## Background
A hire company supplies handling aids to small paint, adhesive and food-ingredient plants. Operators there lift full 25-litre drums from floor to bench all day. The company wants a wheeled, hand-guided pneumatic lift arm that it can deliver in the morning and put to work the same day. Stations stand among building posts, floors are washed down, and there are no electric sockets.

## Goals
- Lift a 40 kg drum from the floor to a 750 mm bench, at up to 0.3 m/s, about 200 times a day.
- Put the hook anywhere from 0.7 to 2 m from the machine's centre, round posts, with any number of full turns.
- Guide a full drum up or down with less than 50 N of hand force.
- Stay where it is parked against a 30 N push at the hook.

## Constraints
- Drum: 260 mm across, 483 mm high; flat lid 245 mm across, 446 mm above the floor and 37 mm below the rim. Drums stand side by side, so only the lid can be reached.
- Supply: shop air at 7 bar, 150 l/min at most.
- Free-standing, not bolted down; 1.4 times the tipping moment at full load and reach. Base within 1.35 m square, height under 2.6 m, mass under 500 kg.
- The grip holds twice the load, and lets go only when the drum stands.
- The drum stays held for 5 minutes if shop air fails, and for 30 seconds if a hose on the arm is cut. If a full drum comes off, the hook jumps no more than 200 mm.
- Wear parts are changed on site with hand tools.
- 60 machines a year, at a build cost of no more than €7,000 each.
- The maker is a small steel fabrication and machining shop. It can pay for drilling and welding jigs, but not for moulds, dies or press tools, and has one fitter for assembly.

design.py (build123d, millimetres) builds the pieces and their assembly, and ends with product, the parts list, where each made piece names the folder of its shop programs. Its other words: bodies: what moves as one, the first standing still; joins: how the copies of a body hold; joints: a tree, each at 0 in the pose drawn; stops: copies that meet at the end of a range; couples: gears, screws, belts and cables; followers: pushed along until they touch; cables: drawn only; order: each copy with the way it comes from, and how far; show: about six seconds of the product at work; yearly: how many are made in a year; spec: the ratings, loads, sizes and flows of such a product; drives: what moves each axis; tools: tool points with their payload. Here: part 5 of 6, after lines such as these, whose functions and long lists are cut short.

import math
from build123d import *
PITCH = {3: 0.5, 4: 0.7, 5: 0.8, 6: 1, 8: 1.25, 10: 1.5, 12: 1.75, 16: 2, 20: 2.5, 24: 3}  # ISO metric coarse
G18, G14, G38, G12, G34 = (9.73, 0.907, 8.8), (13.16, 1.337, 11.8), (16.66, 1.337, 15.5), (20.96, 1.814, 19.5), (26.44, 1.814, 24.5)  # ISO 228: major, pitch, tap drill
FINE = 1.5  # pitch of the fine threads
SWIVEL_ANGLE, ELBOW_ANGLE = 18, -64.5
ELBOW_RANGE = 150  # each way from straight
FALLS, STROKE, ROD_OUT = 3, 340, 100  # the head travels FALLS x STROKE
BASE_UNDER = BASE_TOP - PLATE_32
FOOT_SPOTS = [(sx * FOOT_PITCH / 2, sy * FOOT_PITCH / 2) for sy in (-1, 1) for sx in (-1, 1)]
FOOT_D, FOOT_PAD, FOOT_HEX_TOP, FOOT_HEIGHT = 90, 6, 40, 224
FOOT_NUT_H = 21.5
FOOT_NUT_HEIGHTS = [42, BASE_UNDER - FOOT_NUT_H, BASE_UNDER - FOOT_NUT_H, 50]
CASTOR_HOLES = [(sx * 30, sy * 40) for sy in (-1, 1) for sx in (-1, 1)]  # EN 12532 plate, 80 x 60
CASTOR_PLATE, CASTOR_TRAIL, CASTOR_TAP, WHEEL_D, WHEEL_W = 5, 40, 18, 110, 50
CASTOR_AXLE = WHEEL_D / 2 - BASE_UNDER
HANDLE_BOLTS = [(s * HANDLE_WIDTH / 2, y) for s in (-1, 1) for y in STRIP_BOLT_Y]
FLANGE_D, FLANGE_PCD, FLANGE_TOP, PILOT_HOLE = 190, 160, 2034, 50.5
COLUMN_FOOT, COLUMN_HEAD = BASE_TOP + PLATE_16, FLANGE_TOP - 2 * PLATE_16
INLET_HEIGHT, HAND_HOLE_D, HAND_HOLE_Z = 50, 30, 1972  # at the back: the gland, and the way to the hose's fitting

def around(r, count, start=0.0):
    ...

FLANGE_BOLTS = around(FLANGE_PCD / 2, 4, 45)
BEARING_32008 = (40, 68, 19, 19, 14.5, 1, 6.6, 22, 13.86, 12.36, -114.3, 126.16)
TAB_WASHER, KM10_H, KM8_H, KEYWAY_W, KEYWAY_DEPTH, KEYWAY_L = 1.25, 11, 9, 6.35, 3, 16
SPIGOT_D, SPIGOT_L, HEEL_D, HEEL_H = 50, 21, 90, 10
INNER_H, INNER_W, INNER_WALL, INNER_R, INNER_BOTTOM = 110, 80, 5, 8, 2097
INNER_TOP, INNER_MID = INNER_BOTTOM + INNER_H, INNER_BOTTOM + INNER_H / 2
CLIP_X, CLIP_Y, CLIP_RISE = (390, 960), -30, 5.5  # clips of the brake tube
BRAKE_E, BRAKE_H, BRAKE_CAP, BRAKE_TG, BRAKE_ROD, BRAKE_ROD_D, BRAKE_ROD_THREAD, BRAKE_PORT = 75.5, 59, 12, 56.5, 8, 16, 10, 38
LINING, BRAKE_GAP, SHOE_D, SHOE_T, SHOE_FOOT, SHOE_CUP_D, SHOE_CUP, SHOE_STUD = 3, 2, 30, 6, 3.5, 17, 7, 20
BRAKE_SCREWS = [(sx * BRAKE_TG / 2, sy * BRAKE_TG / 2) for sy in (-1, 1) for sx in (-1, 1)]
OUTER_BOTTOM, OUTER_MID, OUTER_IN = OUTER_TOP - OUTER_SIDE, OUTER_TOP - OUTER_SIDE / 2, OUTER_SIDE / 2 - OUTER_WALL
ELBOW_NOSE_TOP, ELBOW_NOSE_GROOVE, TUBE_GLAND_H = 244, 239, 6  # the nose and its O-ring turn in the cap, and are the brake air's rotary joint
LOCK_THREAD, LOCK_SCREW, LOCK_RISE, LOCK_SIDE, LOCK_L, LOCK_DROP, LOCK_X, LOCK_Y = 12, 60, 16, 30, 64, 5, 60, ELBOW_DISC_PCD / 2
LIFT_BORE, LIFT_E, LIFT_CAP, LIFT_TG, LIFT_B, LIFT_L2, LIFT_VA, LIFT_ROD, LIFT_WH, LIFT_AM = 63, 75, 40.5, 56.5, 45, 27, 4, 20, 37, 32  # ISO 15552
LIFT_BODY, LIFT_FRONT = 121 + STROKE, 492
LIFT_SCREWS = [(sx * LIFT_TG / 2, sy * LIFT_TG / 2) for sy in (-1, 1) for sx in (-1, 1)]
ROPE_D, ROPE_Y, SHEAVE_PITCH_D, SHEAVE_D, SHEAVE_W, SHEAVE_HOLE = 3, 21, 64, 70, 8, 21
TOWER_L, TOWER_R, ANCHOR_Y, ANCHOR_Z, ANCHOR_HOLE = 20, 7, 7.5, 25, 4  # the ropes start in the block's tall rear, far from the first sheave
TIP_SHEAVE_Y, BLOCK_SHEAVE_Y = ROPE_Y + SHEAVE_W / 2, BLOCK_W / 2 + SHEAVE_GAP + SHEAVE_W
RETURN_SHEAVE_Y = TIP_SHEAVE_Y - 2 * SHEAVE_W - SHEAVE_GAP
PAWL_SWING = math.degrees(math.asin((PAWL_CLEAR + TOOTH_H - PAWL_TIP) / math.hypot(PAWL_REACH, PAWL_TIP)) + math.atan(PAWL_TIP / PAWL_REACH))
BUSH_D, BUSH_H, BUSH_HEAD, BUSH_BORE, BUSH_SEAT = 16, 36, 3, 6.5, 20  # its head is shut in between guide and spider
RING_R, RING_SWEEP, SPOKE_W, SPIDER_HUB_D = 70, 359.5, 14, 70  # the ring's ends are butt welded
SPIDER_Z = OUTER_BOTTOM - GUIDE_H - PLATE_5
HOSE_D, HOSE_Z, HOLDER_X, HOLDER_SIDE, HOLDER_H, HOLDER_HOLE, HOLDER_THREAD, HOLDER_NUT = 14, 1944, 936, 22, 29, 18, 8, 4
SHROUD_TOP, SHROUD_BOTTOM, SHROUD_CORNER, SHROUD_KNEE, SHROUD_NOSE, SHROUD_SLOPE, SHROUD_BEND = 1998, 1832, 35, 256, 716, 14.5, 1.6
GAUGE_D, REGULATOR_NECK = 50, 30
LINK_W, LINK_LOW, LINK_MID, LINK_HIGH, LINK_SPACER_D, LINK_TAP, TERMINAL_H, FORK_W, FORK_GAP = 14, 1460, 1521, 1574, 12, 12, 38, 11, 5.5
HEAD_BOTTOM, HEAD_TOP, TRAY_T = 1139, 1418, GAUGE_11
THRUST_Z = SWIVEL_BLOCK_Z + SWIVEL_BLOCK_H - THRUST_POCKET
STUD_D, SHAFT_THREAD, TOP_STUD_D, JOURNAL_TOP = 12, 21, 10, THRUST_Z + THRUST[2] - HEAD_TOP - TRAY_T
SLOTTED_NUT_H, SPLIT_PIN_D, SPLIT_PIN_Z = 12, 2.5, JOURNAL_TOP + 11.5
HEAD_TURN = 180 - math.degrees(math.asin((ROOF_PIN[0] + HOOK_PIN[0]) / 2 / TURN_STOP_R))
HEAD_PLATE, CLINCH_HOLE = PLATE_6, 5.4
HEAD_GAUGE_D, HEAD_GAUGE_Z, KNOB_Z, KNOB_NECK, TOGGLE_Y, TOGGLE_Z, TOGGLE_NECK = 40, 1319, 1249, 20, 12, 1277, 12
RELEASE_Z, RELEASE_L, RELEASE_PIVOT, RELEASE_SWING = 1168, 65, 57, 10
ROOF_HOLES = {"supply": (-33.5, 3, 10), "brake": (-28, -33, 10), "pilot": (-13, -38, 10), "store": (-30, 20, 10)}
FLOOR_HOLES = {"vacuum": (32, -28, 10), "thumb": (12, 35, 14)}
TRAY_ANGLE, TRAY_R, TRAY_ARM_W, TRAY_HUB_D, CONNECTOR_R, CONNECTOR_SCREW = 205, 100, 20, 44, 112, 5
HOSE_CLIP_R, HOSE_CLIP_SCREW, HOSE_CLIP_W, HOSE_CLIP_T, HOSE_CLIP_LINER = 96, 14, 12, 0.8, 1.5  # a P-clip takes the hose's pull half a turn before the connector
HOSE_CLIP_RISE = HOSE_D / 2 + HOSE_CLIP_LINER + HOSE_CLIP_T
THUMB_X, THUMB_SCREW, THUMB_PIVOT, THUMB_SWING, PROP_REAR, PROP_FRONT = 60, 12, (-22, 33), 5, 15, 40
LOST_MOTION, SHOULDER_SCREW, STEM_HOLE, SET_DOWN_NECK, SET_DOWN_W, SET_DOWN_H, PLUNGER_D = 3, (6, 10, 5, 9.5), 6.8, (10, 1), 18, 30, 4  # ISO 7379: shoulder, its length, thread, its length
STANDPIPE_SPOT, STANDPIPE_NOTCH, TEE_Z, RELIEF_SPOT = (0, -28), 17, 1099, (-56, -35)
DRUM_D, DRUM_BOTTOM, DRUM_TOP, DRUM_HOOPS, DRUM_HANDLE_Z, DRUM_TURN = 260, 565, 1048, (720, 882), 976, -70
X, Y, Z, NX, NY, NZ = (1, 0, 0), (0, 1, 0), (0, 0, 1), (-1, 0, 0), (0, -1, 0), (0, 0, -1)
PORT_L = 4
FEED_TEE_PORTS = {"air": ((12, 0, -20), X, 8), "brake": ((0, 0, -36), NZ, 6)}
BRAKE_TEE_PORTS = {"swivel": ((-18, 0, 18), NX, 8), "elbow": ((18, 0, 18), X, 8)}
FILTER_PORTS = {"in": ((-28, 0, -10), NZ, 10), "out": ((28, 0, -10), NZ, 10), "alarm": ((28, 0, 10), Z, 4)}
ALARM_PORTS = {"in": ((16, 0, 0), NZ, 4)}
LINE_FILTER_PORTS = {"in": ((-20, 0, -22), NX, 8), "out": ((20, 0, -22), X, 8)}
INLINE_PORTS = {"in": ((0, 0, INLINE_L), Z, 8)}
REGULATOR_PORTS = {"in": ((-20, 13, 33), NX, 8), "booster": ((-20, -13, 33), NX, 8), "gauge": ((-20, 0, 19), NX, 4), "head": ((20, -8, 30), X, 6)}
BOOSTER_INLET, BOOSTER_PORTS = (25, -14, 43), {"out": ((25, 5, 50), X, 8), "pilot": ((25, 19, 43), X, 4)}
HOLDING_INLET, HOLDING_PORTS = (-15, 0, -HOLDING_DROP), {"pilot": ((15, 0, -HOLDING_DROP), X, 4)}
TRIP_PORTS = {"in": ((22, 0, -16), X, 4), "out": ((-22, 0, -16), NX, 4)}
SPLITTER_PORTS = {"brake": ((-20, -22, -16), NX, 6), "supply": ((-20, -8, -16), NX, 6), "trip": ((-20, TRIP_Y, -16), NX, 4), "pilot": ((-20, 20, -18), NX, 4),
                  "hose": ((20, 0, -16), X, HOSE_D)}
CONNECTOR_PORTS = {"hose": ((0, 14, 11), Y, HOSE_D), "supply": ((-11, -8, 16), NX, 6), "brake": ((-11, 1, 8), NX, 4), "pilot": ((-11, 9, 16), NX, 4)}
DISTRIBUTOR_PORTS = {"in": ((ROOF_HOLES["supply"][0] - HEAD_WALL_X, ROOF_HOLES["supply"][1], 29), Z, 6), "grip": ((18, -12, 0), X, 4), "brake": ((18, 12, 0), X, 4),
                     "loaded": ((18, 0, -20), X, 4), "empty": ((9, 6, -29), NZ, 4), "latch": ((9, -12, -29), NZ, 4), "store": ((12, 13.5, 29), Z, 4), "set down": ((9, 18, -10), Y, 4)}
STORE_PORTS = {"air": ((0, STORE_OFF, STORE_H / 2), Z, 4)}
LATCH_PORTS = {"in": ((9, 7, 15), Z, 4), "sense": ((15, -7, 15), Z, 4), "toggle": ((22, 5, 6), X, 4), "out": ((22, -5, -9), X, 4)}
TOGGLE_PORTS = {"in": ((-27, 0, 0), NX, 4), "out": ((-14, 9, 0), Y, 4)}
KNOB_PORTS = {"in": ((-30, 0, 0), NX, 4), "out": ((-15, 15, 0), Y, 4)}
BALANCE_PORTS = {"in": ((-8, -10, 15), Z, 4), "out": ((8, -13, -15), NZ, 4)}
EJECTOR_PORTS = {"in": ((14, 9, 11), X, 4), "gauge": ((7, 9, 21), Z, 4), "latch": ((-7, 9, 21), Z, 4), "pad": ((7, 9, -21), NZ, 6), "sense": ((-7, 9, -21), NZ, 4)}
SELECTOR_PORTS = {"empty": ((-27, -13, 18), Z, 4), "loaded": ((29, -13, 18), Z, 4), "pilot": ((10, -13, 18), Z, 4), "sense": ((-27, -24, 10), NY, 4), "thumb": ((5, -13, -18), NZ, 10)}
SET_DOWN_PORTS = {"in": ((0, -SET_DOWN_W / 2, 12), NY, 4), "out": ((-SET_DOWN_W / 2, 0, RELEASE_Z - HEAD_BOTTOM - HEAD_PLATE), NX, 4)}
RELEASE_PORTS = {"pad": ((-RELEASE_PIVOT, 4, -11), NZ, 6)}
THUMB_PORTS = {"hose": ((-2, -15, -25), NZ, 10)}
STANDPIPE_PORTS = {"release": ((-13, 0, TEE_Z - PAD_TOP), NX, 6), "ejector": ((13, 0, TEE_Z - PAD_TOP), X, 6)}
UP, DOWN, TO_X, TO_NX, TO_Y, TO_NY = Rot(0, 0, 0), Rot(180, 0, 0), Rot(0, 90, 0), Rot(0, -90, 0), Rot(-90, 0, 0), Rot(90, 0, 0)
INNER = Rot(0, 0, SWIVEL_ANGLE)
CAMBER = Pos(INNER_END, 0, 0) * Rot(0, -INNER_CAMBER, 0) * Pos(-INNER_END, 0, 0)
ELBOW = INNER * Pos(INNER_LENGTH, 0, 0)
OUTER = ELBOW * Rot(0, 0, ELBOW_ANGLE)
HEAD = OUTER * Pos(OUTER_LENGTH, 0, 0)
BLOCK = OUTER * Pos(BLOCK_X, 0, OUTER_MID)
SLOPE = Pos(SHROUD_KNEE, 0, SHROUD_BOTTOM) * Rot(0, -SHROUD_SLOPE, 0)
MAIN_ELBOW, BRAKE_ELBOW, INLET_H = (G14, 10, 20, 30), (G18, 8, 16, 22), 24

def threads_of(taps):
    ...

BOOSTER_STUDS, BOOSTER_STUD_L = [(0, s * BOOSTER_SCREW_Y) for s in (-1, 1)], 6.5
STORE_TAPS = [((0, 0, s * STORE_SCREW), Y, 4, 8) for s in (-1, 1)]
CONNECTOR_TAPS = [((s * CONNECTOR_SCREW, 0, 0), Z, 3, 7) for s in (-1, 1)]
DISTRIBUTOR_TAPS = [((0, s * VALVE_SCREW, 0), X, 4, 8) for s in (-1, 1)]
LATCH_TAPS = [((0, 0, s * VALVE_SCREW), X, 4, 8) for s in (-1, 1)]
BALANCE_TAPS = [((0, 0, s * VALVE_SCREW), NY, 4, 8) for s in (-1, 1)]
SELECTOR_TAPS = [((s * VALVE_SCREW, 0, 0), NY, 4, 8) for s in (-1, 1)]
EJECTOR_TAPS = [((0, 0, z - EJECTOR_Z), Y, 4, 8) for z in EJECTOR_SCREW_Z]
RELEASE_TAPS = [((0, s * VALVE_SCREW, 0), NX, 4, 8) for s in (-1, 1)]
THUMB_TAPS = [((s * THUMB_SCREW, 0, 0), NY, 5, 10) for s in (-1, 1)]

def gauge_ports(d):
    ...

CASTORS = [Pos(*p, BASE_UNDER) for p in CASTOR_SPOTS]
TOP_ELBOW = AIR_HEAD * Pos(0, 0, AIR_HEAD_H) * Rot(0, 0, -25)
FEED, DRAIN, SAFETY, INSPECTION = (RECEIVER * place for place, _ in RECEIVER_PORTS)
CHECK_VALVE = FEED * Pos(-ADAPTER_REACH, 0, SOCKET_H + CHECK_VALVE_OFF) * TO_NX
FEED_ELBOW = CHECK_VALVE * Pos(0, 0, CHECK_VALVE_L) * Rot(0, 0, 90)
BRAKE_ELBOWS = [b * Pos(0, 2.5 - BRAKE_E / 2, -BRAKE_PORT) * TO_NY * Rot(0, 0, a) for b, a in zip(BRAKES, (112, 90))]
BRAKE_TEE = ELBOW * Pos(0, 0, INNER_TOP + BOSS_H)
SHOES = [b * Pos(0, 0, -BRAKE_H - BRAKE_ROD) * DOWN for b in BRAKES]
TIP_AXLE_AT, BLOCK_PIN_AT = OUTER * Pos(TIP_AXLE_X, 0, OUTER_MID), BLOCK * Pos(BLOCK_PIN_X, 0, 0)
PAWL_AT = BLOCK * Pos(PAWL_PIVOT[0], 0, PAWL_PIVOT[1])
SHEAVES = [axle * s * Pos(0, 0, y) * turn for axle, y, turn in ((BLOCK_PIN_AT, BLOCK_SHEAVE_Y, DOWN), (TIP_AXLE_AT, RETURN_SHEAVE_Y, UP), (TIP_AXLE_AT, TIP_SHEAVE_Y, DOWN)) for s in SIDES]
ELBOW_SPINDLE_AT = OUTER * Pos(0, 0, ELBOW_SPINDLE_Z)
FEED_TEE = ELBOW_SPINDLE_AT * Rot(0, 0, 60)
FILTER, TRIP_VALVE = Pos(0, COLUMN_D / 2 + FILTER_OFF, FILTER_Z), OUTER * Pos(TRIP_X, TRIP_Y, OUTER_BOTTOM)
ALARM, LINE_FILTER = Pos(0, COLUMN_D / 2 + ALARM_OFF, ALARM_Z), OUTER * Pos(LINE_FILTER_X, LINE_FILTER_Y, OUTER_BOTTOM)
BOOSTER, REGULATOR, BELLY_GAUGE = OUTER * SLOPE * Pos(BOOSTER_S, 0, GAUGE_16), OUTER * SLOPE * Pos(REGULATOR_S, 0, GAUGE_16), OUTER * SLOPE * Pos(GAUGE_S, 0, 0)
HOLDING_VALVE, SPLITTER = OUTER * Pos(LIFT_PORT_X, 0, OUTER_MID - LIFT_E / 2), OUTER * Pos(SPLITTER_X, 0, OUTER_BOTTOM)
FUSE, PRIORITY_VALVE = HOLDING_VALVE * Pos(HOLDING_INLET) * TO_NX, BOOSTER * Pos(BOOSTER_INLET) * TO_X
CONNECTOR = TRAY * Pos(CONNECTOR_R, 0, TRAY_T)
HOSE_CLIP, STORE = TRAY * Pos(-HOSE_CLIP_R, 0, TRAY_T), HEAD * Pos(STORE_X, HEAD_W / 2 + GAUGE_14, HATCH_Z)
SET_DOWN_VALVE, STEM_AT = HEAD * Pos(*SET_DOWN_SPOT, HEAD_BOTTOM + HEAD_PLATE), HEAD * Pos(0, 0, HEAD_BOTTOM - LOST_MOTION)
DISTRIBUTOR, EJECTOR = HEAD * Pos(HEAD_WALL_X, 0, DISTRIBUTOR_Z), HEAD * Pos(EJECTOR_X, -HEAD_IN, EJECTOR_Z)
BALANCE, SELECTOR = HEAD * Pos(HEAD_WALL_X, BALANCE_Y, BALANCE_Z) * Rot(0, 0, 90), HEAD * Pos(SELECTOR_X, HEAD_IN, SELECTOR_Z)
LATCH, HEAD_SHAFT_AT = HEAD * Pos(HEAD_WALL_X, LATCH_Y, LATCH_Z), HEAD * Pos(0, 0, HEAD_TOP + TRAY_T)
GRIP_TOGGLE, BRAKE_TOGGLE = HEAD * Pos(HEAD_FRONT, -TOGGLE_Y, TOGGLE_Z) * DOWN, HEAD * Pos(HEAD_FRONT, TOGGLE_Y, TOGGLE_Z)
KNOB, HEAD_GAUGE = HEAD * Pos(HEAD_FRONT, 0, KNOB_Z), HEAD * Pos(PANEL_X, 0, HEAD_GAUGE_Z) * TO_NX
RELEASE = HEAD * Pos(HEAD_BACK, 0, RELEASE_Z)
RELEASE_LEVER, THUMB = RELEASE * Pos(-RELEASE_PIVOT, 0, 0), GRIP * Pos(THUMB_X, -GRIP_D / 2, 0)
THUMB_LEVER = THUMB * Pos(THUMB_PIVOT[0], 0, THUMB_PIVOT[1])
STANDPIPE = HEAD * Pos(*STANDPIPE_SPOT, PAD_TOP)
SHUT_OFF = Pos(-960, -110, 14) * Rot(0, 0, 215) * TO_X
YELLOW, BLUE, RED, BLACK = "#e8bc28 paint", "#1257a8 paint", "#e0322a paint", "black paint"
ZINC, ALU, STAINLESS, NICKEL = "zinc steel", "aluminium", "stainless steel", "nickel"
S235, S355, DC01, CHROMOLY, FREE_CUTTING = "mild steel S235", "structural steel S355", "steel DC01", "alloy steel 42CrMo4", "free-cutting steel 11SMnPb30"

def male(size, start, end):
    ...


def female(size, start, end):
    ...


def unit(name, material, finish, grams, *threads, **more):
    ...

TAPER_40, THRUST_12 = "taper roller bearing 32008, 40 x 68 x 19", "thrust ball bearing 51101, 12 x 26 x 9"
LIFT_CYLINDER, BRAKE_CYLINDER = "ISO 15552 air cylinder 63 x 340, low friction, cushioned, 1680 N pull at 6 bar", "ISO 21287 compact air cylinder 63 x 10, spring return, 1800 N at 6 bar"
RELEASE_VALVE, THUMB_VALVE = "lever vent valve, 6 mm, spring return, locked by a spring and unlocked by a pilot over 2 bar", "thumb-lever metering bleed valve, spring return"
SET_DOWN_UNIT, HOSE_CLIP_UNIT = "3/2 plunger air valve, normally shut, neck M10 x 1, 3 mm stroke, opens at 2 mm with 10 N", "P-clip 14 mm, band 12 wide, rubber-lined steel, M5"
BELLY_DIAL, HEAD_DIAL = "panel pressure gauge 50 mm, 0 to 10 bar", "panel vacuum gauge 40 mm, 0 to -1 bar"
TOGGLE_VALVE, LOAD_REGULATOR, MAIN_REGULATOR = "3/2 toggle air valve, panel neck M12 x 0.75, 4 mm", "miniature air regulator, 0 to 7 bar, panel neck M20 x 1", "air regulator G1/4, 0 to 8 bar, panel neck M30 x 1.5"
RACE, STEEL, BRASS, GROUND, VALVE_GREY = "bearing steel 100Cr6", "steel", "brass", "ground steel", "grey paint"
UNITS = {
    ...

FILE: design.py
    "Safety valve": unit("safety valve G1/4 with pull ring, 8 bar, 1500 l/min", BRASS, "brass", 45, male(G14, -9, 0)),
    "Inspection plug": unit("screw plug DIN908 G3/4, steel, hexagon socket 12", S235, ZINC, 80, male(G34, -16, 0)),
    "Plug ring": unit("flat sealing ring DIN 7603 27 x 32 x 2, copper, for G3/4", "copper", "copper", 4),
    "Brake lining": unit("moulded brake friction pad 30 x 3, friction 0.45 on bare steel", "moulded friction material", "dark brown plastic", 4),
    "Brake cylinder": unit(BRAKE_CYLINDER, "aluminium", ALU, 620, *threads_of([((*p, 0), NZ, 8, 16) for p in BRAKE_SCREWS]), *threads_of([((*p, -BRAKE_H), Z, 8, 16) for p in BRAKE_SCREWS]),
                           female(G18, (0, 2.5 - BRAKE_E / 2, -BRAKE_PORT), (0, 10.5 - BRAKE_E / 2, -BRAKE_PORT))),
    "Brake rod": unit(BRAKE_CYLINDER, STEEL, "chrome", 130, female(BRAKE_ROD_THREAD, -BRAKE_H - BRAKE_ROD, 16 - BRAKE_H - BRAKE_ROD)),
    "Brake elbow": unit("push-in elbow G1/8, 8 mm tube", BRASS, "black plastic", 16, male(G18, -6, 0)),
    "Elbow bearing cup": unit(TAPER_40, RACE, GROUND, 89),
    "Elbow bearing cone": unit(TAPER_40, RACE, GROUND, 181),
    "Elbow seal": unit("rotary shaft seal 50 x 68 x 8, DIN 3760", "rubber NBR", "black rubber", 20),
    "Brake tee": unit("push-in tee G1/8, two 8 mm tubes", BRASS, "black plastic", 30, male(G18, -7, 0)),
    "Elbow tab washer": unit("tab washer MB8, DIN 5406", STEEL, ZINC, 12),
    "Elbow nut": unit("shaft lock nut KM8, M40 x 1.5, DIN 981", STEEL, ZINC, 85, female((BEARING_32008[0], FINE), 0, KM8_H)),
    "Tube gland": unit("bored-through tube fitting G1/8, 6 mm tube, short", BRASS, NICKEL, 8, male(G18, -7, 0)),
    "Feed tee": unit("coaxial push-in tee G1/2, 8 mm branch, 6 mm tube through", BRASS, NICKEL, 95, male(G12, 0, 9)),
    "Elbow buffer": unit("polyurethane buffer bush 16 x 28 x 12, 90 Shore A", "polyurethane rubber", "black rubber", 6),
    "Lock screw": unit("star grip screw M12 x 60, 50 mm grip, 8.8, with nylon patch", STEEL, "black plastic", 100, male(LOCK_THREAD, -LOCK_SCREW, 0)),
    "Lift cylinder": unit(LIFT_CYLINDER, "aluminium", ALU, 2700, *threads_of([((*p, 0), NZ, 8, 16) for p in LIFT_SCREWS]),
                          *(female(G38, (LIFT_E / 2, 0, z), (LIFT_E / 2 - 10, 0, z)) for z in (-LIFT_CAP / 2, LIFT_CAP / 2 - LIFT_BODY))),
    "Lift rod": unit(LIFT_CYLINDER, STEEL, "chrome", 1370, male((16, FINE), LIFT_WH, LIFT_WH + LIFT_AM)),
    "Flow fuse": unit("excess-flow air fuse G1/4, 8 mm tube, shuts at 190 l/min with 0.15 bar across it, 0.7 mm bypass", "aluminium", ALU, 30, male(G14, -8, 0)),
    "Priority valve": unit("in-line air priority valve G1/4, 8 mm tube, shut under 6 bar at its inlet", "aluminium", VALVE_GREY, 35, male(G14, -8, 0)),
    "Line filter": unit("air filter, 5 micron, with ears, hand drain and 8 mm push-in ports", "aluminium", VALVE_GREY, 170),
    "Supply alarm": unit("air-failure alarm with its own 0.3 l bottle and pipe bracket, whistles 30 s when the supply falls under 6 bar", "aluminium", VALVE_GREY, 380),
    "Breather": unit("sintered exhaust silencer G3/8, long", BRASS, "brass", 45, male(G38, -9, 0)),
    "Rope stop": unit("swaged end stop for 3 mm wire rope", STEEL, STAINLESS, 3),
    "Block spacer": unit("spacer ring 12 x 15.5 x 3", STEEL, "bright steel", 1.8),
    "Tip spacer": unit("spacer ring 12 x 15.5 x 5", STEEL, "bright steel", 2.9),
    "Rack bush": unit("spacer ring 12 x 14 x 6", STEEL, "bright steel", 1.9),
    "Rope keeper": unit("slotted spring pin ISO 8752 4 x 50, heavy duty", "spring steel", "oiled spring steel", 3),
    "Hook pin": unit("slotted spring pin ISO 8752 5 x 28, heavy duty, 17.54 kN", "spring steel", "oiled spring steel", 2.6),
    "Roof pin": unit("slotted spring pin ISO 8752 6 x 40, heavy duty, 26.04 kN", "spring steel", "oiled spring steel", 5.3),
    "Holder sleeve": unit("hose gland M18 x 1.5 for 14 mm, long thread", BRASS, NICKEL, 24, male((HOLDER_HOLE, FINE), -HOLDER_SIDE, 0)),
    "Cable tie": unit("cable tie 3.6 x 140, nylon, 180 N", "PA6", "black plastic", 0.7, flexible=True),
    "Trip valve": unit("adjustable 3/2 pressure sequence air valve, 2 to 8 bar, 4 mm", "aluminium", VALVE_GREY, 55),
    "Holding valve": unit("pilot-operated check valve G3/8, 10 bar, full bore, with a 1 mm bleed button", "aluminium", BLACK, 80, male(G38, 0, 8),
                          female(G14, HOLDING_INLET, Vector(HOLDING_INLET) + Vector(10, 0, 0))),
    "Hose splitter": unit("splitter block for a four-core air hose, 14 mm", "aluminium", ALU, 210),
    "Plate rivet": unit("blind rivet 3 x 6, dome, aluminium, grip 1.5 to 3.5", "aluminium", ALU, 0.3, set=True),

    "Air filter": unit("air filter and water trap G1/4, 5 micron, with automatic drain, pipe bracket and 10 mm elbows", "aluminium", VALVE_GREY, 260),
    "Lift regulator": unit("pilot-operated air regulator G1/4, 0 to 8 bar, relieving, without constant bleed, 900 l/min", "aluminium", VALVE_GREY, 330,
                           female(G14, BOOSTER_INLET, Vector(BOOSTER_INLET) - Vector(10, 0, 0)), *(male(5, (*p, -BOOSTER_STUD_L), (*p, 0)) for p in BOOSTER_STUDS)),
    "Main regulator": unit(MAIN_REGULATOR, "aluminium", "dark grey paint", 170, male((REGULATOR_NECK, FINE), -9, 0)),
    "Main regulator flange": unit("square panel washer 30.5 x 46 x 1.5", STEEL, "dark grey paint", 16),
    "Main regulator nut": unit("panel nut M30 x 1.5", BRASS, NICKEL, 16, female((REGULATOR_NECK, FINE), 0, 5)),
    "Pressure gauge": unit(BELLY_DIAL, STEEL, BLACK, 85, male((GAUGE_D, FINE), 0, 26)),
    "Pressure gauge dial": unit(BELLY_DIAL, "aluminium", "white paint", 5),
    "Pressure gauge nut": unit("panel nut M50 x 1.5", "PA6", "black plastic", 5, female((GAUGE_D, FINE), 0, 5)),
    "Rope terminal": unit("screw-on cone terminal for 3 mm wire rope, fork adjustable by 6 mm, 6 mm pin, 6 kN", STEEL, "blackened steel", 24),
    "Slotted nut": unit("slotted nut DIN935 M10", STEEL, ZINC, 13, female(TOP_STUD_D, 0, SLOTTED_NUT_H)),
    "Split pin": unit("opened split pin ISO1234 2.5 x 25, zinc-plated steel", "mild steel", ZINC, 1, set=True),
    "Swivel bush": unit("wrapped composite bush 12 x 14 x 15", "mild steel strip with sintered bronze and PTFE lining", "tin-plated steel", 4.6),
    "Thrust housing washer": unit(THRUST_12, RACE, GROUND, 8.1),
    "Thrust balls": unit(THRUST_12, RACE, "bright steel", 5.5),
    "Thrust shaft washer": unit(THRUST_12, RACE, GROUND, 8.4),
    "Tube grommet": unit("rubber grommet for 6 mm tube, hole 10, plate 6", "rubber NBR", "black rubber", 0.6),
    "Hose grommet": unit("rubber grommet for 10 mm tube, hole 14, plate 6", "rubber NBR", "black rubber", 0.9),
    "Coil connector": unit("splitter block for a four-core air hose, 14 mm, compact, its supply and return cores bridged", "PBT-GF30", "#1a2f8f plastic", 25, *threads_of(CONNECTOR_TAPS)),
    "Hose clip band": unit(HOSE_CLIP_UNIT, ZINC, ZINC, 6.3),
    "Hose clip liner": unit(HOSE_CLIP_UNIT, "rubber", "black rubber", 1.5, flexible=True),
    "Air store": unit("air reservoir 0.6 l, 10 bar, with two M4 feet and a 4 mm push-in port", "aluminium", ALU, 300, *threads_of(STORE_TAPS)),
    "Set-down valve": unit(SET_DOWN_UNIT, "aluminium", VALVE_GREY, 28, male(SET_DOWN_NECK, 0.5 - HEAD_PLATE, 0)),
    "Set-down plunger": unit(SET_DOWN_UNIT, STAINLESS, STAINLESS, 2),
    "Stem pin": unit("hardened dowel pin ISO 8734 12 m6 x 100", RACE, GROUND, 88),
    "Stem screw": unit("shoulder screw 6 x 10, M5, ISO 7379, 12.9", "alloy steel 12.9", "blackened steel", 5.9, male(SHOULDER_SCREW[2], -SHOULDER_SCREW[3], -2.4)),
    "Distributor": unit("air distributor block, one 6 mm and seven 4 mm ports, two of them behind a check valve", "aluminium", ALU, 90, *threads_of(DISTRIBUTOR_TAPS)),
    "Empty regulator": unit("miniature air regulator, 0 to 2 bar, 4 mm, set with a screwdriver", "aluminium", VALVE_GREY, 65, *threads_of(BALANCE_TAPS)),
    "Selector valve": unit("vacuum-piloted 3/2 selector air valve on a sub-base with a throttle", "aluminium", VALVE_GREY, 150, *threads_of(SELECTOR_TAPS)),
    "Grip latch": unit("vacuum-piloted 3/2 air valve, switches at -0.1 bar, 4 mm", "aluminium", VALVE_GREY, 45, *threads_of(LATCH_TAPS)),
    "Ejector": unit("air-saving multi-stage vacuum ejector with check valve, 3 to 7 bar, off at -0.6 bar, on at -0.5, whistles above -0.45", "aluminium", BLACK, 70, *threads_of(EJECTOR_TAPS)),
    "Release valve": unit(RELEASE_VALVE, "aluminium", "dark grey paint", 95, *threads_of(RELEASE_TAPS)),
    "Release lever": unit(RELEASE_VALVE, STEEL, "#6b1f1a paint", 30),
    "Pull chain": unit("link chain DIN5685-A 3 x 16, 5 links", STEEL, "blackened steel", 14),
    "Toggle valve": unit(TOGGLE_VALVE, BRASS, NICKEL, 35, male((TOGGLE_NECK, 0.75), (0, 0, 0), (9, 0, 0))),
    "Toggle nut": unit("panel nut M12 x 0.75", BRASS, NICKEL, 2, female((TOGGLE_NECK, 0.75), 0, 2.5)),
    "Load regulator": unit(LOAD_REGULATOR, "aluminium", "black plastic", 70, male((KNOB_NECK, 1), (0, 0, 0), (9, 0, 0))),
    "Load regulator nut": unit("panel nut M20 x 1", BRASS, NICKEL, 6, female((KNOB_NECK, 1), 0, 4)),
    "Vacuum gauge": unit(HEAD_DIAL, STEEL, BLACK, 60, male((HEAD_GAUGE_D, FINE), 0, 26)),
    "Vacuum gauge dial": unit(HEAD_DIAL, "aluminium", "white paint", 3),
    "Vacuum gauge nut": unit("panel nut M40 x 1.5", "PA6", "black plastic", 4, female((HEAD_GAUGE_D, FINE), 0, 5)),
    "Thumb valve": unit(THUMB_VALVE, "aluminium", BLACK, 240, *threads_of(THUMB_TAPS)),
    "Thumb lever": unit(THUMB_VALVE, STEEL, STAINLESS, 35),
    "Grip": unit("rubber handlebar grip for 22 mm tube", "rubber", "black rubber", 45),
    "Tool post": unit("spacer sleeve 6.6 x 12 x 30", STEEL, ZINC, 18),
    "Vacuum tee": unit("long push-in tee G1/8, 6 mm tubes", BRASS, NICKEL, 45, male(G18, -8, 0)),
    "Vacuum relief valve": unit("vacuum relief valve G1/8 with disc filter, -0.7 bar", "aluminium", "dark grey paint", 70, male(G18, -7, 0)),
    "Drum": unit("steel drum 25 l, 260 x 483", STEEL, "#174a94 paint", 3200, prop=True),
}


# ================================================================ product: bodies and joints
def one(*names):
    return [f"{n}-1" for n in names]


def each(name, count, first=1):
    return [f"{name}-{k}" for k in range(first, first + count)]


def at(frame, *point):
    return (frame * Pos(*point)).position if point else frame.position


def way(frame, direction):
    return at(frame, *direction) - frame.position


def joint(name, kind, on, moves, frame, axis, **more):
    return {"name": name, "type": kind, "on": on, "moves": moves, "at": tuple(at(frame)), "axis": tuple(way(frame, axis)), **more}


def joined(kind, host, *others):
    return [[other, host, kind] for other in others]


SHEAVE_NAMES = [f"{side} {name} sheave" for name in ("block", "return", "tip") for side in ("near", "far")]
CORNERS = [f"{row} {side}" for row in ("front", "rear") for side in ("left", "right")]
BRAKE_NAMES = ("swivel brake", "elbow brake")
LIFT_RANGE = [-FALLS * ROD_OUT, FALLS * (STROKE - ROD_OUT)]
LOCK_RANGES = [[(end - z) * 360 / PITCH[24] for end in (FOOT_HEX_TOP, BASE_UNDER - FOOT_NUT_H)] for z in FOOT_NUT_HEIGHTS]
JACKING = 40  # the feet lift the castors so far off the floor
SET_DOWN = DRUM_BOTTOM - 1  # the drum stands on the floor
ELBOW_LIMITS = [-ELBOW_RANGE - ELBOW_ANGLE, ELBOW_RANGE - ELBOW_ANGLE]

BODIES = {
    "base": one("Base plate"),
    "inner link": [*one("Hub", "Inner tube", "Elbow housing", "Stop lug", "Swivel brake plate", "Elbow brake plate", "Brake rib", "Hub cap", "Air swivel head", "Swivel air elbow", "Angle adapter",
                        "Check valve", "Feed elbow", "Drain cock", "Safety valve", "Plug socket", "Plug ring", "Inspection plug", "Swivel lower cup", "Swivel bearing cup", "Swivel seal", "Elbow seal",
                        "Elbow cap", "Brake tee"),
                   *each("Port socket", 3), *each("Tube clip", 2), *each("Hub cap screw", 4), *each("Elbow bearing cup", 2), *each("Brake cylinder", 2), *each("Brake screw", 8), *each("Brake washer", 8),
                   *each("Brake elbow", 2), *each("Shoe guide", 2), *each("Shoe guide screw", 4), *each("Lock block", 2), *each("Lock screw", 2)],
    "outer link": [*one("Outer tube", "Outer end plate", "Elbow spindle", "Elbow tab washer", "Elbow nut", "Brake O-ring", "Tube gland", "Feed tee", "Elbow disc", "Stop post", "Elbow buffer", "Lift cylinder",
                        "Bulkhead", "Tip axle", "Axle sleeve", "Axle washer", "Axle screw", "Catch rack", "Rack bush", "Flow fuse", "Line filter", "Breather", "Tip cap", "Sight hole screw", "Sight hole nut",
                        "Rope guide", "Ring spider", "Tip ring", "Hose holder", "Holder sleeve", "Holder stud", "Holding valve", "Trip valve", "Hose splitter", "Shroud belly", "Shroud near side", "Shroud far side",
                        "Rating plate", "Lift regulator", "Priority valve", "Main regulator", "Main regulator flange", "Main regulator nut", "Pressure gauge", "Pressure gauge dial", "Pressure gauge nut"),
                   *each("Elbow bearing cone", 2), *each("Elbow O-ring", 2), *each("Disc screw", 4), *each("Trip valve screw", 2), *each("Cylinder screw", 4), *each("Bulkhead screw", 4),
                   *each("Sheave bearing inner ring", 4, 3), *each("Tip spacer", 4), *each("Rope keeper", 2, 2), *each("Tip cap screw", 6), *each("Rope bush", 2),
                   *each("Guide screw", 2), *each("Holder nut", 2), *each("Splitter screw", 2), *each("Shroud screw", 9), *each("Plate rivet", 4), *each("Lift regulator nut", 2),
                   *each("Shroud lug", 3), *each("Line filter screw", 2), *each("Cable tie", 3)],
    "piston": [*one("Lift rod", "Rod nut", "Sheave block", "Block pin", "Slider", "Pawl pin", "Rope keeper"), *each("Slider screw", 2), *each("Rope stop", 2),
               *each("Sheave bearing inner ring", 2), *each("Block spacer", 2), *each("Pin screw", 2)],
    "pawl": one("Catch pawl"),
    **{name: [f"Sheave-{k}", f"Sheave bearing outer ring-{k}"] for k, name in enumerate(SHEAVE_NAMES, 1)},
    "hook": [*one("Swivel block", "Swivel bush", "Hook pin", "Thrust housing washer", "Link spacer"), *each("Link washer", 4), *each("Link bolt", 4),
             *(c for n in ("Rope terminal", "Rope link", "Terminal bolt", "Terminal nut") for c in each(n, 2))],
    "head": [*one("Head shaft", "Thrust shaft washer", "Thrust balls", "Shaft washer", "Head cover", "Head roof", "Head floor", "Grip prop", "Grip tube", "Head panel", "Coil tray", "Coil connector", "Distributor",
                  "Empty regulator", "Selector valve", "Ejector", "Release valve", "Load regulator", "Load regulator nut", "Vacuum gauge", "Vacuum gauge dial", "Vacuum gauge nut", "Grip collar", "Collar screw",
                  "Collar nut", "Thumb valve", "Grip", "Shaft nut", "Slotted nut", "Split pin", "Head hatch", "Grip latch", "Hose grommet", "Roof pin", "Air store", "Set-down valve", "Hose clip band",
                  "Hose clip liner", "Hose clip screw"),
             *each("Tube grommet", 5), *each("Panel screw", 6), *each("Connector screw", 2), *each("Head valve screw", 12), *each("Toggle valve", 2), *each("Toggle nut", 2), *each("Thumb valve screw", 2),
             *each("Panel nut", 6), *each("Hatch nut", 4), *each("Hatch screw", 4), *each("Store screw", 2), *each("Stem screw", 4)],
    "tool": [*one("Stem", "Stem pin", "Tool flange", "Pad plate", "Pad seal", "Land ring", "Vacuum tee", "Vacuum relief valve", "Drum"),  # the vacuum holds the drum
             *each("Stem nut", 2), *each("Tool post", 3), *each("Post washer", 3), *each("Post screw", 3)],
    "plunger": one("Set-down plunger"),
    "release lever": one("Release lever", "Chain bolt", "Chain nut", "Chain lock nut", "Pull chain"),
    "thumb lever": one("Thumb lever"),
    **{name + " shoe": [f"{n}-{k}" for n in ("Brake rod", "Brake shoe", "Shoe stud", "Brake lining")] for k, name in enumerate(BRAKE_NAMES, 1)},
    **{f"{name} foot": [f"Levelling foot-{k}", f"Foot pad-{k}"] for k, name in enumerate(CORNERS, 1)},
    **{f"{name} lock nut": [f"Foot nut-{k}"] for k, name in enumerate(CORNERS, 1)},
    **{f"{name} {part}": [f"Castor {part}-{k}"] for k, name in enumerate(CORNERS, 1) for part in ("fork", "wheel")},
}

JOINS = [  # the welds are MAG fillets, a backed butt weld at the elbow housing, and TIG on the shroud and the head
    *(j for k in (1, 2) for j in (*joined("weld", f"Handle strip-{k}", "Handle bow-1", f"Handle brace-{k}"), *joined("weld", "Handle bow-1", f"Handle brace-{k}"))),
    *joined("weld", "Column tube-1", "Column plate-1", "Column flange-1", *each("Gusset", 4)),
    *joined("weld", "Column plate-1", *each("Gusset", 4)),
    *joined("weld", "Swivel spindle-1", "Spindle flange-1", "Swivel disc-1"),
    *joined("weld", "Inner tube-1", "Hub-1", "Elbow housing-1", "Stop lug-1", "Plug socket-1", "Lock block-1", *each("Port socket", 3)),
    *joined("weld", "Hub-1", "Swivel brake plate-1"),
    *joined("weld", "Elbow housing-1", "Elbow brake plate-1", "Brake rib-1", "Lock block-2"),
    *joined("weld", "Elbow brake plate-1", "Brake rib-1"),
    *joined("weld", "Outer tube-1", "Outer end plate-1", "Elbow spindle-1"),
    *joined("weld", "Elbow disc-1", "Stop post-1"),
    *joined("weld", "Tool flange-1", "Stem nut-2"),
    *joined("weld", "Shroud belly-1", "Shroud near side-1", *each("Shroud lug", 3)),
    *joined("weld", "Ring spider-1", "Tip ring-1"),
    *joined("weld", "Head cover-1", "Head roof-1", "Head floor-1", "Grip tube-1"),
    *joined("weld", "Grip prop-1", "Head floor-1", "Grip tube-1"),
    *joined("press", "Hub-1", "Swivel seal-1", "Swivel lower cup-1", "Swivel bearing cup-1"),
    *joined("press", "Elbow housing-1", "Elbow seal-1", "Elbow cap-1", *each("Elbow bearing cup", 2)),
    *([f"Sheave bearing outer ring-{k}", f"Sheave-{k}", "press"] for k in range(1, len(SHEAVES) + 1)),
    *joined("press", "Stop post-1", "Elbow buffer-1"),
    *joined("press", "Column tube-1", "Blanking plug-1"),
    *joined("press", "Head cover-1", *each("Panel nut", 6), *each("Hatch nut", 4)),  # self-clinching
    *joined("press", "Swivel block-1", "Swivel bush-1", "Hook pin-1"),
    *joined("press", "Head roof-1", "Roof pin-1"),
    *joined("press", "Sheave block-1", "Pawl pin-1", "Rope keeper-1"),
    *joined("press", "Catch rack-1", *each("Rope keeper", 2, 2)),
    *joined("press", "Grip tube-1", "Grip-1"),
    *joined("press", "Stem-1", "Stem pin-1"),
    *joined("rests", "Swivel block-1", "Thrust housing washer-1"),
    *joined("rests", "Thrust shaft washer-1", "Shaft washer-1"),  # with the weight of head and load
    *joined("rests", "Swivel spindle-1", "Swivel lower cone-1"),  # all four cones slide on g6 seats, and the shaft nuts clamp them
    *joined("rests", "Swivel bearing cone-1", "Swivel tab washer-1"),
    *joined("rests", "Elbow spindle-1", "Elbow bearing cone-1"),
    *joined("rests", "Elbow bearing cone-2", "Elbow tab washer-1"),
    *([f"{gauge} gauge dial-1", f"{gauge} gauge-1", "glue"] for gauge in ("Pressure", "Vacuum")),  # each gauge comes with its dial in it
    *joined("linked", "Chain bolt-1", "Pull chain-1"),
    *([f"Brake lining-{k}", f"Brake shoe-{k}", "glue"] for k in (1, 2)),
    *joined("glue", "Pad plate-1", "Pad seal-1", "Land ring-1"),
    *joined("glue", "Inner tube-1", *each("Tube clip", 2)),
    *joined("tie", "Tip ring-1", *each("Cable tie", 3)),
]

JOINTS = [
    joint("swivel", "hinge", "base", "inner link", Pos(0, 0, INNER_MID), Z, holds_by="hand"),  # swivel and elbow are swung by hand and parked by the air brakes
    joint("elbow", "hinge", "inner link", "outer link", ELBOW * Pos(0, 0, INNER_MID), Z, range=ELBOW_LIMITS, holds_by="hand"),
    joint("lift", "cord", "outer link", "hook", HEAD * Pos(0, -ROPE_Y, SPIDER_Z - BUSH_H), NZ, range=LIFT_RANGE),
    joint("head turn", "hinge", "hook", "head", HEAD * Pos(0, 0, THRUST_Z), Z, range=[-HEAD_TURN, HEAD_TURN], holds_by="hand"),
    joint("set down", "slide", "head", "tool", STEM_AT, Z, range=[0, LOST_MOTION], holds_by="load"),
    joint("plunger", "slide", "head", "plunger", SET_DOWN_VALVE, Z, range=[0, LOST_MOTION]),
    joint("piston", "slide", "outer link", "piston", BLOCK, X, range=[-ROD_OUT, STROKE - ROD_OUT]),
    joint("catch", "hinge", "piston", "pawl", PAWL_AT, Y, range=[0, PAWL_SWING]),
    *(joint(name, "hinge", "piston" if "block" in name else "outer link", name, Pos(at(place)) * Rot(0, 0, SWIVEL_ANGLE + ELBOW_ANGLE), Y)
      for name, place in zip(SHEAVE_NAMES, SHEAVES)),  # the ropes turn them
    *(joint(name, "slide", "inner link", name + " shoe", place, Z, range=[0, BRAKE_GAP]) for name, place in zip(BRAKE_NAMES, SHOES)),
    joint("release", "hinge", "head", "release lever", RELEASE_LEVER, NY, range=[0, RELEASE_SWING], holds_by="hand"),  # each lever goes back by its valve's own spring
    joint("thumb", "hinge", "head", "thumb lever", THUMB_LEVER, Y, range=[0, THUMB_SWING], holds_by="hand"),
    *(joint(name + " lock", "screw", name + " foot", name + " lock nut", Pos(*p, z), Z, pitch=PITCH[24], range=turns) for name, p, z, turns in zip(CORNERS, FOOT_SPOTS, FOOT_NUT_HEIGHTS, LOCK_RANGES)),
    *(joint(name + " level", "screw", "base", name + " foot", Pos(*p, BASE_UNDER), Z, pitch=PITCH[24], range=[-JACKING * 360 / PITCH[24], turns[1] - turns[0]],
            after={name + " lock": turns[0]}) for name, p, turns in zip(CORNERS, FOOT_SPOTS, LOCK_RANGES)),  # a foot has no stop and can be screwed right out; this is its working range
    *(joint(name + " swivel", "hinge", "base", name + " fork", place, Z) for name, place in zip(CORNERS, CASTORS)),
    *(joint(name + " roll", "hinge", name + " fork", name + " wheel", place * Pos(0, -CASTOR_TRAIL, CASTOR_AXLE), X) for name, place in zip(CORNERS, CASTORS)),
]


# ================================================================ product: ropes and air lines
def bent(corners, radius):
    """Points and headings of a line that runs from corner to corner, and is bent at radius."""
    ways = [(b - a).normalized() for a, b in zip(corners, corners[1:])]
    points = [(corners[0], ways[0])]
    for corner, before, after in zip(corners[1:], ways, ways[1:]):
        half = math.radians(before.get_angle(after)) / 2
        if half > 0.01:
            reach = radius * math.tan(half)
            middle = corner + (after - before).normalized() * radius * (1 / math.cos(half) - 1)
            points += [(corner - before * reach, before), (middle, (before + after).normalized()), (corner + after * reach, after)]
    points.append((corners[-1], ways[-1]))
    return [p for k, p in enumerate(points) if k == 0 or (p[0] - points[k - 1][0]).length > 1]


def line(d, finish, points):
    return {"d": d, "finish": finish, "through": [[body, tuple(p), tuple(heading)] for body, p, heading in points]}


def tube(d, body, *corners, finish="black plastic", radius=None):
    return line(d, finish, [(body, *p) for p in bent(corners, radius or 3.2 * d)])


def port(frame, ports, name, out=0):
    """A point that far out along a port's axis."""
    place, direction, _ = ports[name]
    return at(frame, *(Vector(place) + Vector(direction) * out))


def mouth(frame, fitting, out=0):
    return at(frame, fitting[3] - PORT_L + out, 0, fitting[2])


def along(frame, *points):
    return [at(frame, *p) for p in points]


def rope(side):
    r = SHEAVE_PITCH_D / 2

    def wrap(body, axle, y, *angles):  # from the top, over the front
        return [(body, at(axle * Rot(0, a, 0), 0, side * (y + SHEAVE_W / 2), r), way(axle * Rot(0, a, 0), X)) for a in angles]

    return line(ROPE_D, STAINLESS, [
        *(("piston", at(BLOCK, x, side * ANCHOR_Y, ANCHOR_Z), way(BLOCK, X)) for x in (-9, TOWER_L + 2)),
        *wrap("outer link", TIP_AXLE_AT, RETURN_SHEAVE_Y, *range(0, 181, 30)),
        *wrap("piston", BLOCK_PIN_AT, BLOCK_SHEAVE_Y - SHEAVE_W, *range(180, 361, 30)),
        *wrap("outer link", TIP_AXLE_AT, TIP_SHEAVE_Y - SHEAVE_W, *range(0, 91, 30)),
        ("outer link", at(HEAD, 0, side * ROPE_Y, SPIDER_Z - BUSH_H), NZ),
        ("hook", at(HEAD, 0, side * ROPE_Y, LINK_HIGH + TERMINAL_H - 10), NZ)])


# the coiled hose, clockwise, each half turn by its radius and its height; it ends on the tray
COIL = [(RING_R, HOSE_Z), (RING_R, HOSE_Z), (89, 1843), (85, 1790), (93, 1708), (79, 1660), (90, 1599), (97, 1569), (72, 1526), (105, 1520),
        (80, 1503), (88, 1500), (96, 1487), (112, 1484), (84, 1472), (100, 1468), (84, 1452), (94, 1449), (HOSE_CLIP_R, HEAD_TOP + TRAY_T + HOSE_CLIP_RISE),
        (CONNECTOR_R, HEAD_TOP + TRAY_T + 11)]
COIL_HUNG = 6  # half turns that hang from the outer link


def coil_point(half_turns):
    k = min(int(half_turns), len(COIL) - 2) if half_turns > 0 else 0
    (r0, z0), (r1, z1), t = COIL[k], COIL[k + 1], max(half_turns - k, 0)
    return at(HEAD, *around(r0 + (r1 - r0) * t * t * (3 - 2 * t), 1, TRAY_ANGLE - 180 - 180 * half_turns)[0], z0 + (z1 - z0) * t)


def coiled_hose():
    lead = bent([port(SPLITTER, SPLITTER_PORTS, "hose"), *along(OUTER, (SHROUD_NOSE + 25, 0, OUTER_BOTTOM - 16), (SHROUD_NOSE + 110, 0, HOSE_Z), (HOLDER_X + 32, 0, HOSE_Z)),
                 *along(HEAD, (-38, 48, HOSE_Z), (10, 74, HOSE_Z), (46, 54, HOSE_Z))], 3.2 * HOSE_D)
    steps = [k / 4 for k in range(4 * (len(COIL) - 1))]
    turns = [("outer link" if t < COIL_HUNG else "head", coil_point(t), (coil_point(t + 0.1) - coil_point(t - 0.1)).normalized()) for t in steps]
    return line(HOSE_D, "black plastic", [*(("outer link", *p) for p in lead[:-1]), *turns, ("head", port(CONNECTOR, CONNECTOR_PORTS, "hose"), way(CONNECTOR, NY))])


def roof(name, z):
    return at(HEAD, *ROOF_HOLES[name][:2], z)


def floor(name, z):
    return at(HEAD, *FLOOR_HOLES[name][:2], z)


def clipped(k):
    """The straight of the brake tube that lies in a clip."""
    return [at(Pos(0, 0, INNER_MID) * CAMBER, CLIP_X[k] + s * 20, CLIP_Y, INNER_H / 2 + CLIP_RISE) for s in (-1, 1)]


def piped(d, body, start, end, *corners, **more):
    """A tube between two ports, each (frame, ports, name, out): it runs that far out of each, and round the corners between."""
    return tube(d, body, port(*start[:3]), port(*start), *corners, port(*end), port(*end[:3]), **more)


def on_tool(cable):
    """A tube of the head whose last three points go with the tool."""
    return {**cable, "through": [*cable["through"][:-3], *(["tool", *p[1:]] for p in cable["through"][-3:])]}


BELLY, BLUE_TUBE, INLET_Z = OUTER * SLOPE, "#1546b8 plastic", COLUMN_FOOT + INLET_HEIGHT
# The machine has no electrics. Its one supply is shop air, 7 bar, 150 l/min at the most:
#   supply, 10 mm: shut-off valve - filter (with the supply alarm) - gland - up the column - swivel spindle - air swivel - check valve - inner tube, which is the receiver (7.8 l)
#   the safety valve opens at 8 bar; after shutting off, its ring or the drain cock empties the receiver
#   working air, 8 mm: receiver - ring channel in the elbow - feed tee - line filter - main regulator (6.5 bar, with its gauge) - priority valve - lift regulator - flow fuse
#         - holding valve - rod side of the lift cylinder; the cap side breathes through a silencer
#   the coiled hose has four cores: 6 mm supply to the head; 4 mm pilot back to the lift regulator, brake, and return, which is the supply again, on to the trip valve
#   head: distributor - brake toggle - brake core - up the elbow spindle - cap - tee - both brake cylinders; - set-down valve - pilot of the release valve;
#         - grip toggle, or check valve and air store - grip latch - ejector - pad, vacuum gauge, latch and selector;
#         - empty regulator (0.8 bar) or load regulator (up to 6.2 bar; 40 kg floats at 5.4) - selector, switched by the vacuum - throttle - pilot of the lift regulator
#   the load floats and is guided by the handle, with 34 N for the reeving and 2 N for the fuse at 0.2 m/s; the thumb valve bleeds the pilot, and so sets it down
# What keeps the load:
#   pilot line cut: the fuse shuts at 190 l/min, which is 0.5 m/s at the hook, and the load sinks through its bypass at 65 mm/s
#   load lost (8 kg or more): the pawl swings into the rack and stops the piston; the head rises 170 mm at the most, and drawing it down frees the pawl
#   grip: from -0.1 bar the latch feeds the ejector whatever the toggle says, until the release valve has vented the pad
#   release: its spring locks it, and only the set-down valve unlocks it, when the load stands and the head has sunk on to the stem; a broken line leaves it locked
#   shop air lost: the alarm whistles at once; under 6 bar the priority valve stops all lifting, and under 5.6 the trip valve lets the holding valve shut;
#         the ejector takes 4 l of air for 1 l of leak, so the receiver's 23 l of free air from 6 to 3 bar hold the load 7 minutes at a leak of 0.8 l/min
#   hose parted: the return core empties and the holding valve shuts; the store's 2.1 l keep the vacuum 40 s, and the pad's own 0.33 l 8 s more;
#         the holding valve's bleed button lowers at 0.13 m/s, which is 7 s from the top to the floor
CABLES = [
    *(rope(side) for side in (-1, 1)),
    tube(10, "base", *along(SHUT_OFF, (0, 0, 4), (9, 0, -70)), *along(UP, (-815, 4, 5), (-736, 46, 35), (-642, 56, 100), (-555, 84, 160), (-476, 143, 195), (-393, 196, 205), (-289, 278, 205), (-200, 300, 220),
         (-40, 230, 240)), port(FILTER, FILTER_PORTS, "in", 130), port(FILTER, FILTER_PORTS, "in"), radius=45),
    tube(10, "base", port(FILTER, FILTER_PORTS, "out"), port(FILTER, FILTER_PORTS, "out", 40), *along(UP, (28, 170, 320), (0, 170, INLET_Z), (0, 0, INLET_Z), (0, 0, FLANGE_TOP - SPIGOT_L - 8)), radius=36),
    piped(4, "base", (FILTER, FILTER_PORTS, "alarm", 30), (ALARM, ALARM_PORTS, "in", 30)),
    tube(10, "inner link", mouth(TOP_ELBOW, MAIN_ELBOW), mouth(TOP_ELBOW, MAIN_ELBOW, 35), at(INNER, 112, -56, 2240), mouth(FEED_ELBOW, MAIN_ELBOW, 22), mouth(FEED_ELBOW, MAIN_ELBOW), radius=45),
    tube(8, "inner link", mouth(BRAKE_ELBOWS[0], BRAKE_ELBOW), mouth(BRAKE_ELBOWS[0], BRAKE_ELBOW, 12), *along(INNER, (-108, -57, 2175), (-40, -64, 2211), (35, -56, 2213), (115, -38, 2212), *clipped(0),
         (646, -42, 2212), (800, -42, 2212), *clipped(1), (1079, -15, 2230)), port(BRAKE_TEE, BRAKE_TEE_PORTS, "swivel", 40), port(BRAKE_TEE, BRAKE_TEE_PORTS, "swivel"), radius=40),
    tube(8, "inner link", port(BRAKE_TEE, BRAKE_TEE_PORTS, "elbow"), port(BRAKE_TEE, BRAKE_TEE_PORTS, "elbow", 22), mouth(BRAKE_ELBOWS[1], BRAKE_ELBOW, 50), mouth(BRAKE_ELBOWS[1], BRAKE_ELBOW), radius=40),
    coiled_hose(),
    tube(6, "outer link", at(ELBOW_SPINDLE_AT, 0, 0, ELBOW_NOSE_TOP + TUBE_GLAND_H - 1), port(FEED_TEE, FEED_TEE_PORTS, "brake", 28), *along(OUTER, (45, -16, 1912), (120, -22, 1957), (436, -22, 1961)),
         port(SPLITTER, SPLITTER_PORTS, "brake", 53), port(SPLITTER, SPLITTER_PORTS, "brake")),
    piped(8, "outer link", (FEED_TEE, FEED_TEE_PORTS, "air", 22), (LINE_FILTER, LINE_FILTER_PORTS, "in", 25)),
    piped(8, "outer link", (LINE_FILTER, LINE_FILTER_PORTS, "out", 90), (REGULATOR, REGULATOR_PORTS, "in", 30), at(OUTER, 340, 28, 1945)),
    piped(8, "outer link", (REGULATOR, REGULATOR_PORTS, "booster", 20), (PRIORITY_VALVE, INLINE_PORTS, "in", 40)),
    piped(4, "outer link", (REGULATOR, REGULATOR_PORTS, "gauge", 13), (BELLY_GAUGE, gauge_ports(GAUGE_D), "in", 23)),
    piped(8, "outer link", (BOOSTER, BOOSTER_PORTS, "out", 30), (FUSE, INLINE_PORTS, "in", 25)),
    piped(6, "outer link", (REGULATOR, REGULATOR_PORTS, "head", 35), (SPLITTER, SPLITTER_PORTS, "supply", 30)),
    tube(4, "outer link", port(SPLITTER, SPLITTER_PORTS, "trip"), port(TRIP_VALVE, TRIP_PORTS, "in")),
    piped(4, "outer link", (TRIP_VALVE, TRIP_PORTS, "out", 9), (HOLDING_VALVE, HOLDING_PORTS, "pilot", 9)),

    piped(4, "outer link", (BOOSTER, BOOSTER_PORTS, "pilot", 19), (SPLITTER, SPLITTER_PORTS, "pilot", 6), *along(OUTER, (405, 30, 1914), (474, 26, 1936))),
    tube(6, "head", port(CONNECTOR, CONNECTOR_PORTS, "supply"), port(CONNECTOR, CONNECTOR_PORTS, "supply", 20), roof("supply", HEAD_TOP + 19), port(DISTRIBUTOR, DISTRIBUTOR_PORTS, "in"), finish=BLUE_TUBE),
    piped(4, "head", (CONNECTOR, CONNECTOR_PORTS, "brake", 6), (BRAKE_TOGGLE, TOGGLE_PORTS, "out", 22), roof("brake", 1431), roof("brake", 1407), at(HEAD, 27, 35, 1298)),
    piped(4, "head", (CONNECTOR, CONNECTOR_PORTS, "pilot", 6), (SELECTOR, SELECTOR_PORTS, "pilot", 19), roof("pilot", 1430), roof("pilot", 1408)),
    piped(4, "head", (STORE, STORE_PORTS, "air", 18), (DISTRIBUTOR, DISTRIBUTOR_PORTS, "store", 8), at(HEAD, -22, 52, 1434), roof("store", 1434), roof("store", 1407)),
    piped(4, "head", (DISTRIBUTOR, DISTRIBUTOR_PORTS, "set down", 16), (SET_DOWN_VALVE, SET_DOWN_PORTS, "in", 17), *along(HEAD, (-5, 25, 1250), (0, -44, 1225))),
    piped(4, "head", (BALANCE, BALANCE_PORTS, "out", 6), (SELECTOR, SELECTOR_PORTS, "empty", 6)),
    piped(4, "head", (DISTRIBUTOR, DISTRIBUTOR_PORTS, "latch", 6), (LATCH, LATCH_PORTS, "in", 6)),
    piped(4, "head", (DISTRIBUTOR, DISTRIBUTOR_PORTS, "empty", 6), (BALANCE, BALANCE_PORTS, "in", 6)),
    piped(4, "head", (EJECTOR, EJECTOR_PORTS, "latch", 17), (LATCH, LATCH_PORTS, "sense", 31)),
    piped(4, "head", (LATCH, LATCH_PORTS, "out", 23), (EJECTOR, EJECTOR_PORTS, "in", 23)),
    piped(4, "head", (EJECTOR, EJECTOR_PORTS, "gauge", 13), (HEAD_GAUGE, gauge_ports(HEAD_GAUGE_D), "in", 11)),
    piped(4, "head", (DISTRIBUTOR, DISTRIBUTOR_PORTS, "loaded", 15), (KNOB, KNOB_PORTS, "in", 15)),
    piped(4, "head", (DISTRIBUTOR, DISTRIBUTOR_PORTS, "grip", 14), (GRIP_TOGGLE, TOGGLE_PORTS, "in", 14)),
    piped(4, "head", (DISTRIBUTOR, DISTRIBUTOR_PORTS, "brake", 14), (BRAKE_TOGGLE, TOGGLE_PORTS, "in", 14)),
    piped(4, "head", (GRIP_TOGGLE, TOGGLE_PORTS, "out", 17), (LATCH, LATCH_PORTS, "toggle", 11), at(HEAD, 16, -38, 1277)),
    piped(4, "head", (KNOB, KNOB_PORTS, "out", 15), (SELECTOR, SELECTOR_PORTS, "loaded", 28)),
    piped(4, "head", (EJECTOR, EJECTOR_PORTS, "sense", 65), (SELECTOR, SELECTOR_PORTS, "sense", 30)),
    tube(4, "head", port(SET_DOWN_VALVE, SET_DOWN_PORTS, "out"), port(SET_DOWN_VALVE, SET_DOWN_PORTS, "out", 11), *along(RELEASE, (10, 0, 0), (-6, 0, 0))),
    on_tool(piped(6, "head", (EJECTOR, EJECTOR_PORTS, "pad", 25), (STANDPIPE, STANDPIPE_PORTS, "ejector", 32), floor("vacuum", 1175), floor("vacuum", 1125),
                  *along(HEAD, (78, 4, 1068), (108, -14, 1041), (88, -48, 1050)), finish=BLUE_TUBE)),
    on_tool(piped(6, "head", (RELEASE, RELEASE_PORTS, "pad", 58), (STANDPIPE, STANDPIPE_PORTS, "release", 15), at(HEAD, -62, -4, TEE_Z), finish=BLUE_TUBE)),
    tube(10, "head", port(THUMB, THUMB_PORTS, "hose"), port(THUMB, THUMB_PORTS, "hose", 22), *along(HEAD, (112, -8, 1044), (74, 56, 1044)), floor("thumb", 1118), port(SELECTOR, SELECTOR_PORTS, "thumb"), radius=30),
]


# ================================================================ product: order of assembly
def put(copies, direction=None, travel=None, frame=UP):
    copies = [copies if copies.startswith("@") else f"{copies}-1"] if isinstance(copies, str) else copies
    return {"put": copies, **({"from": tuple(way(frame, direction)), "travel": travel} if direction else {})}


def put_by(copies, frame, *moves):
    return {**put(copies), "path": [tuple(way(frame, m)) for m in moves]}


def group(name, *steps):
    return {"group": name, "steps": list(steps)}


def pair(name, first, travel, frame):
    """A copy from the near side, and the next from the far side."""
    return [put([f"{name}-{first + k}"], side, travel, frame) for k, side in enumerate((NY, Y))]


def sheave_group(k):
    return group(f"sheave {k}", put([f"Sheave-{k}"]), put([f"Sheave bearing outer ring-{k}", f"Sheave bearing inner ring-{k}"], NZ, 12, SHEAVES[k - 1]))


def sheave_pair(first):
    return [sheave_group(first), put(f"@sheave {first}", NY, 45, OUTER), sheave_group(first + 1), put(f"@sheave {first + 1}", Y, 45, OUTER)]


BASE_STEPS = [
    put("Base plate"), put("Earth screw", Z, 20),
    *(put([f"Castor {part}-{k}" for part in ("plate", "fork", "wheel")], NZ, 30) for k in range(1, 5)),
    *(put_by([f"Castor bolt-{k}"], UP, (0, 0, -21), (2 * CASTOR_HOLES[(k - 1) % 4][0], 0, 0)) for k in range(1, 17)),
    *(s for k in range(1, 5) for s in (group(f"foot {k}", put([f"Levelling foot-{k}", f"Foot pad-{k}"]), put([f"Foot nut-{k}"], Z, 200)), put(f"@foot {k}", NZ, 100))),
    group("handle", put("Handle bow"), put(each("Handle brace", 2), NZ, 120), put(each("Handle strip", 2), NZ, 20)),
    put("@handle", Z, 30),
    *(put_by([f"Handle {n}-{k}"], UP, (0, 0, rise), (math.copysign(60, x), 0, 0)) for n, rise in (("washer", 5), ("bolt", 32)) for k, (x, _) in enumerate(HANDLE_BOLTS, 1)),
    group("column", put("Column plate"), put("Column tube", Z, 30), *(put([f"Gusset-{k + 1}"], X, 200, Rot(0, 0, 45 + 90 * k)) for k in range(4)), put("Column flange", Z, 30)),
    put("@column", Z, 30), put(each("Column washer", 4), Z, 10), put(each("Column bolt", 4), Z, 50), put(one("Hose gland", "Blanking plug"), Y, 20), put("Shut-off valve", Z, 30),
    put("Air filter", Y, 20), put(each("Filter screw", 2), Y, 15), put("Supply alarm", Y, 20), put(each("Alarm screw", 2), Y, 15),
    group("spindle", put("Swivel spindle"), put("Spindle flange", NZ, 30), put("Swivel disc", Z, 190), put("Inlet fitting", NZ, 15)),
    put("@spindle", Z, 50),
    *(put([f"{n}-{k + 1}"], X, 50, Rot(0, 0, 45 + 90 * k)) for n in ("Flange washer", "Flange nut") for k in range(4)),
    *(put_by([f"Flange bolt-{k}"], UP, (0, 0, -58), (3 * x, 3 * y, 0)) for k, (x, y) in enumerate(FLANGE_BOLTS, 1)),
]
INNER_STEPS = [
    group("inner link", put("Inner tube"), put("Hub", NX, 60, INNER), put("Elbow housing", X, 20, INNER), put(["Port socket-1"], Z, 20, FEED), put(["Port socket-2"], NZ, 20), put(["Port socket-3"], Z, 20, SAFETY),
          put("Plug socket", Z, 20, INSPECTION), put("Stop lug", NZ, 20), put("Swivel brake plate", NX, 40, INNER), put("Elbow brake plate", X, 20, INNER), put("Brake rib", Z, 60), put(each("Lock block", 2), Y, 20, INNER),
          put(["Swivel bearing cup-1", "Elbow bearing cup-2"], Z, 50), put(one("Swivel lower cup", "Elbow bearing cup"), NZ, 40), put("Swivel lower cone", NZ, 40), put("Swivel seal", NZ, 15),
          *(s for k in (1, 2) for s in (group(f"brake {k}", put([f"Brake cylinder-{k}", f"Brake rod-{k}"]), put([f"Shoe guide-{k}"], NZ, 20),
                                              put([f"Brake shoe-{k}"], NZ, 20), put([f"Shoe stud-{k}"], NZ, 25), put(each("Shoe guide screw", 2, 2 * k - 1), NZ, 25),
                                              put([f"Brake lining-{k}"], NZ, 10), put([f"Brake elbow-{k}"], NY, 15, INNER)), put(f"@brake {k}", NZ, 40))),
          put(each("Brake washer", 8), Z, 5), put(each("Brake screw", 8), Z, 25), put(each("Lock screw", 2), Z, 70), put("Drain cock", NZ, 15), put("Safety valve", Z, 15, SAFETY), put(each("Tube clip", 2), Z, 10),
          put("Plug ring", Z, 5, INSPECTION), put("Inspection plug", Z, 20, INSPECTION),
          group("feed", put("Check valve"), put("Angle adapter", NZ, 15, CHECK_VALVE), put("Feed elbow", Z, 15, CHECK_VALVE)), put("@feed", Z, 20, FEED)),
    put("@inner link", Z, 180), put("Swivel bearing cone", Z, 75), put("Swivel tab washer", Z, 60), put("Swivel nut", Z, 60),
    put(["Swivel O-ring-1"], Z, 30), put(["Swivel O-ring-2"], Z, 20), put("Hub cap", Z, 45), put(each("Hub cap screw", 4), Z, 25), put("Air swivel head", Z, 35), put("Swivel air elbow", Z, 15),
]
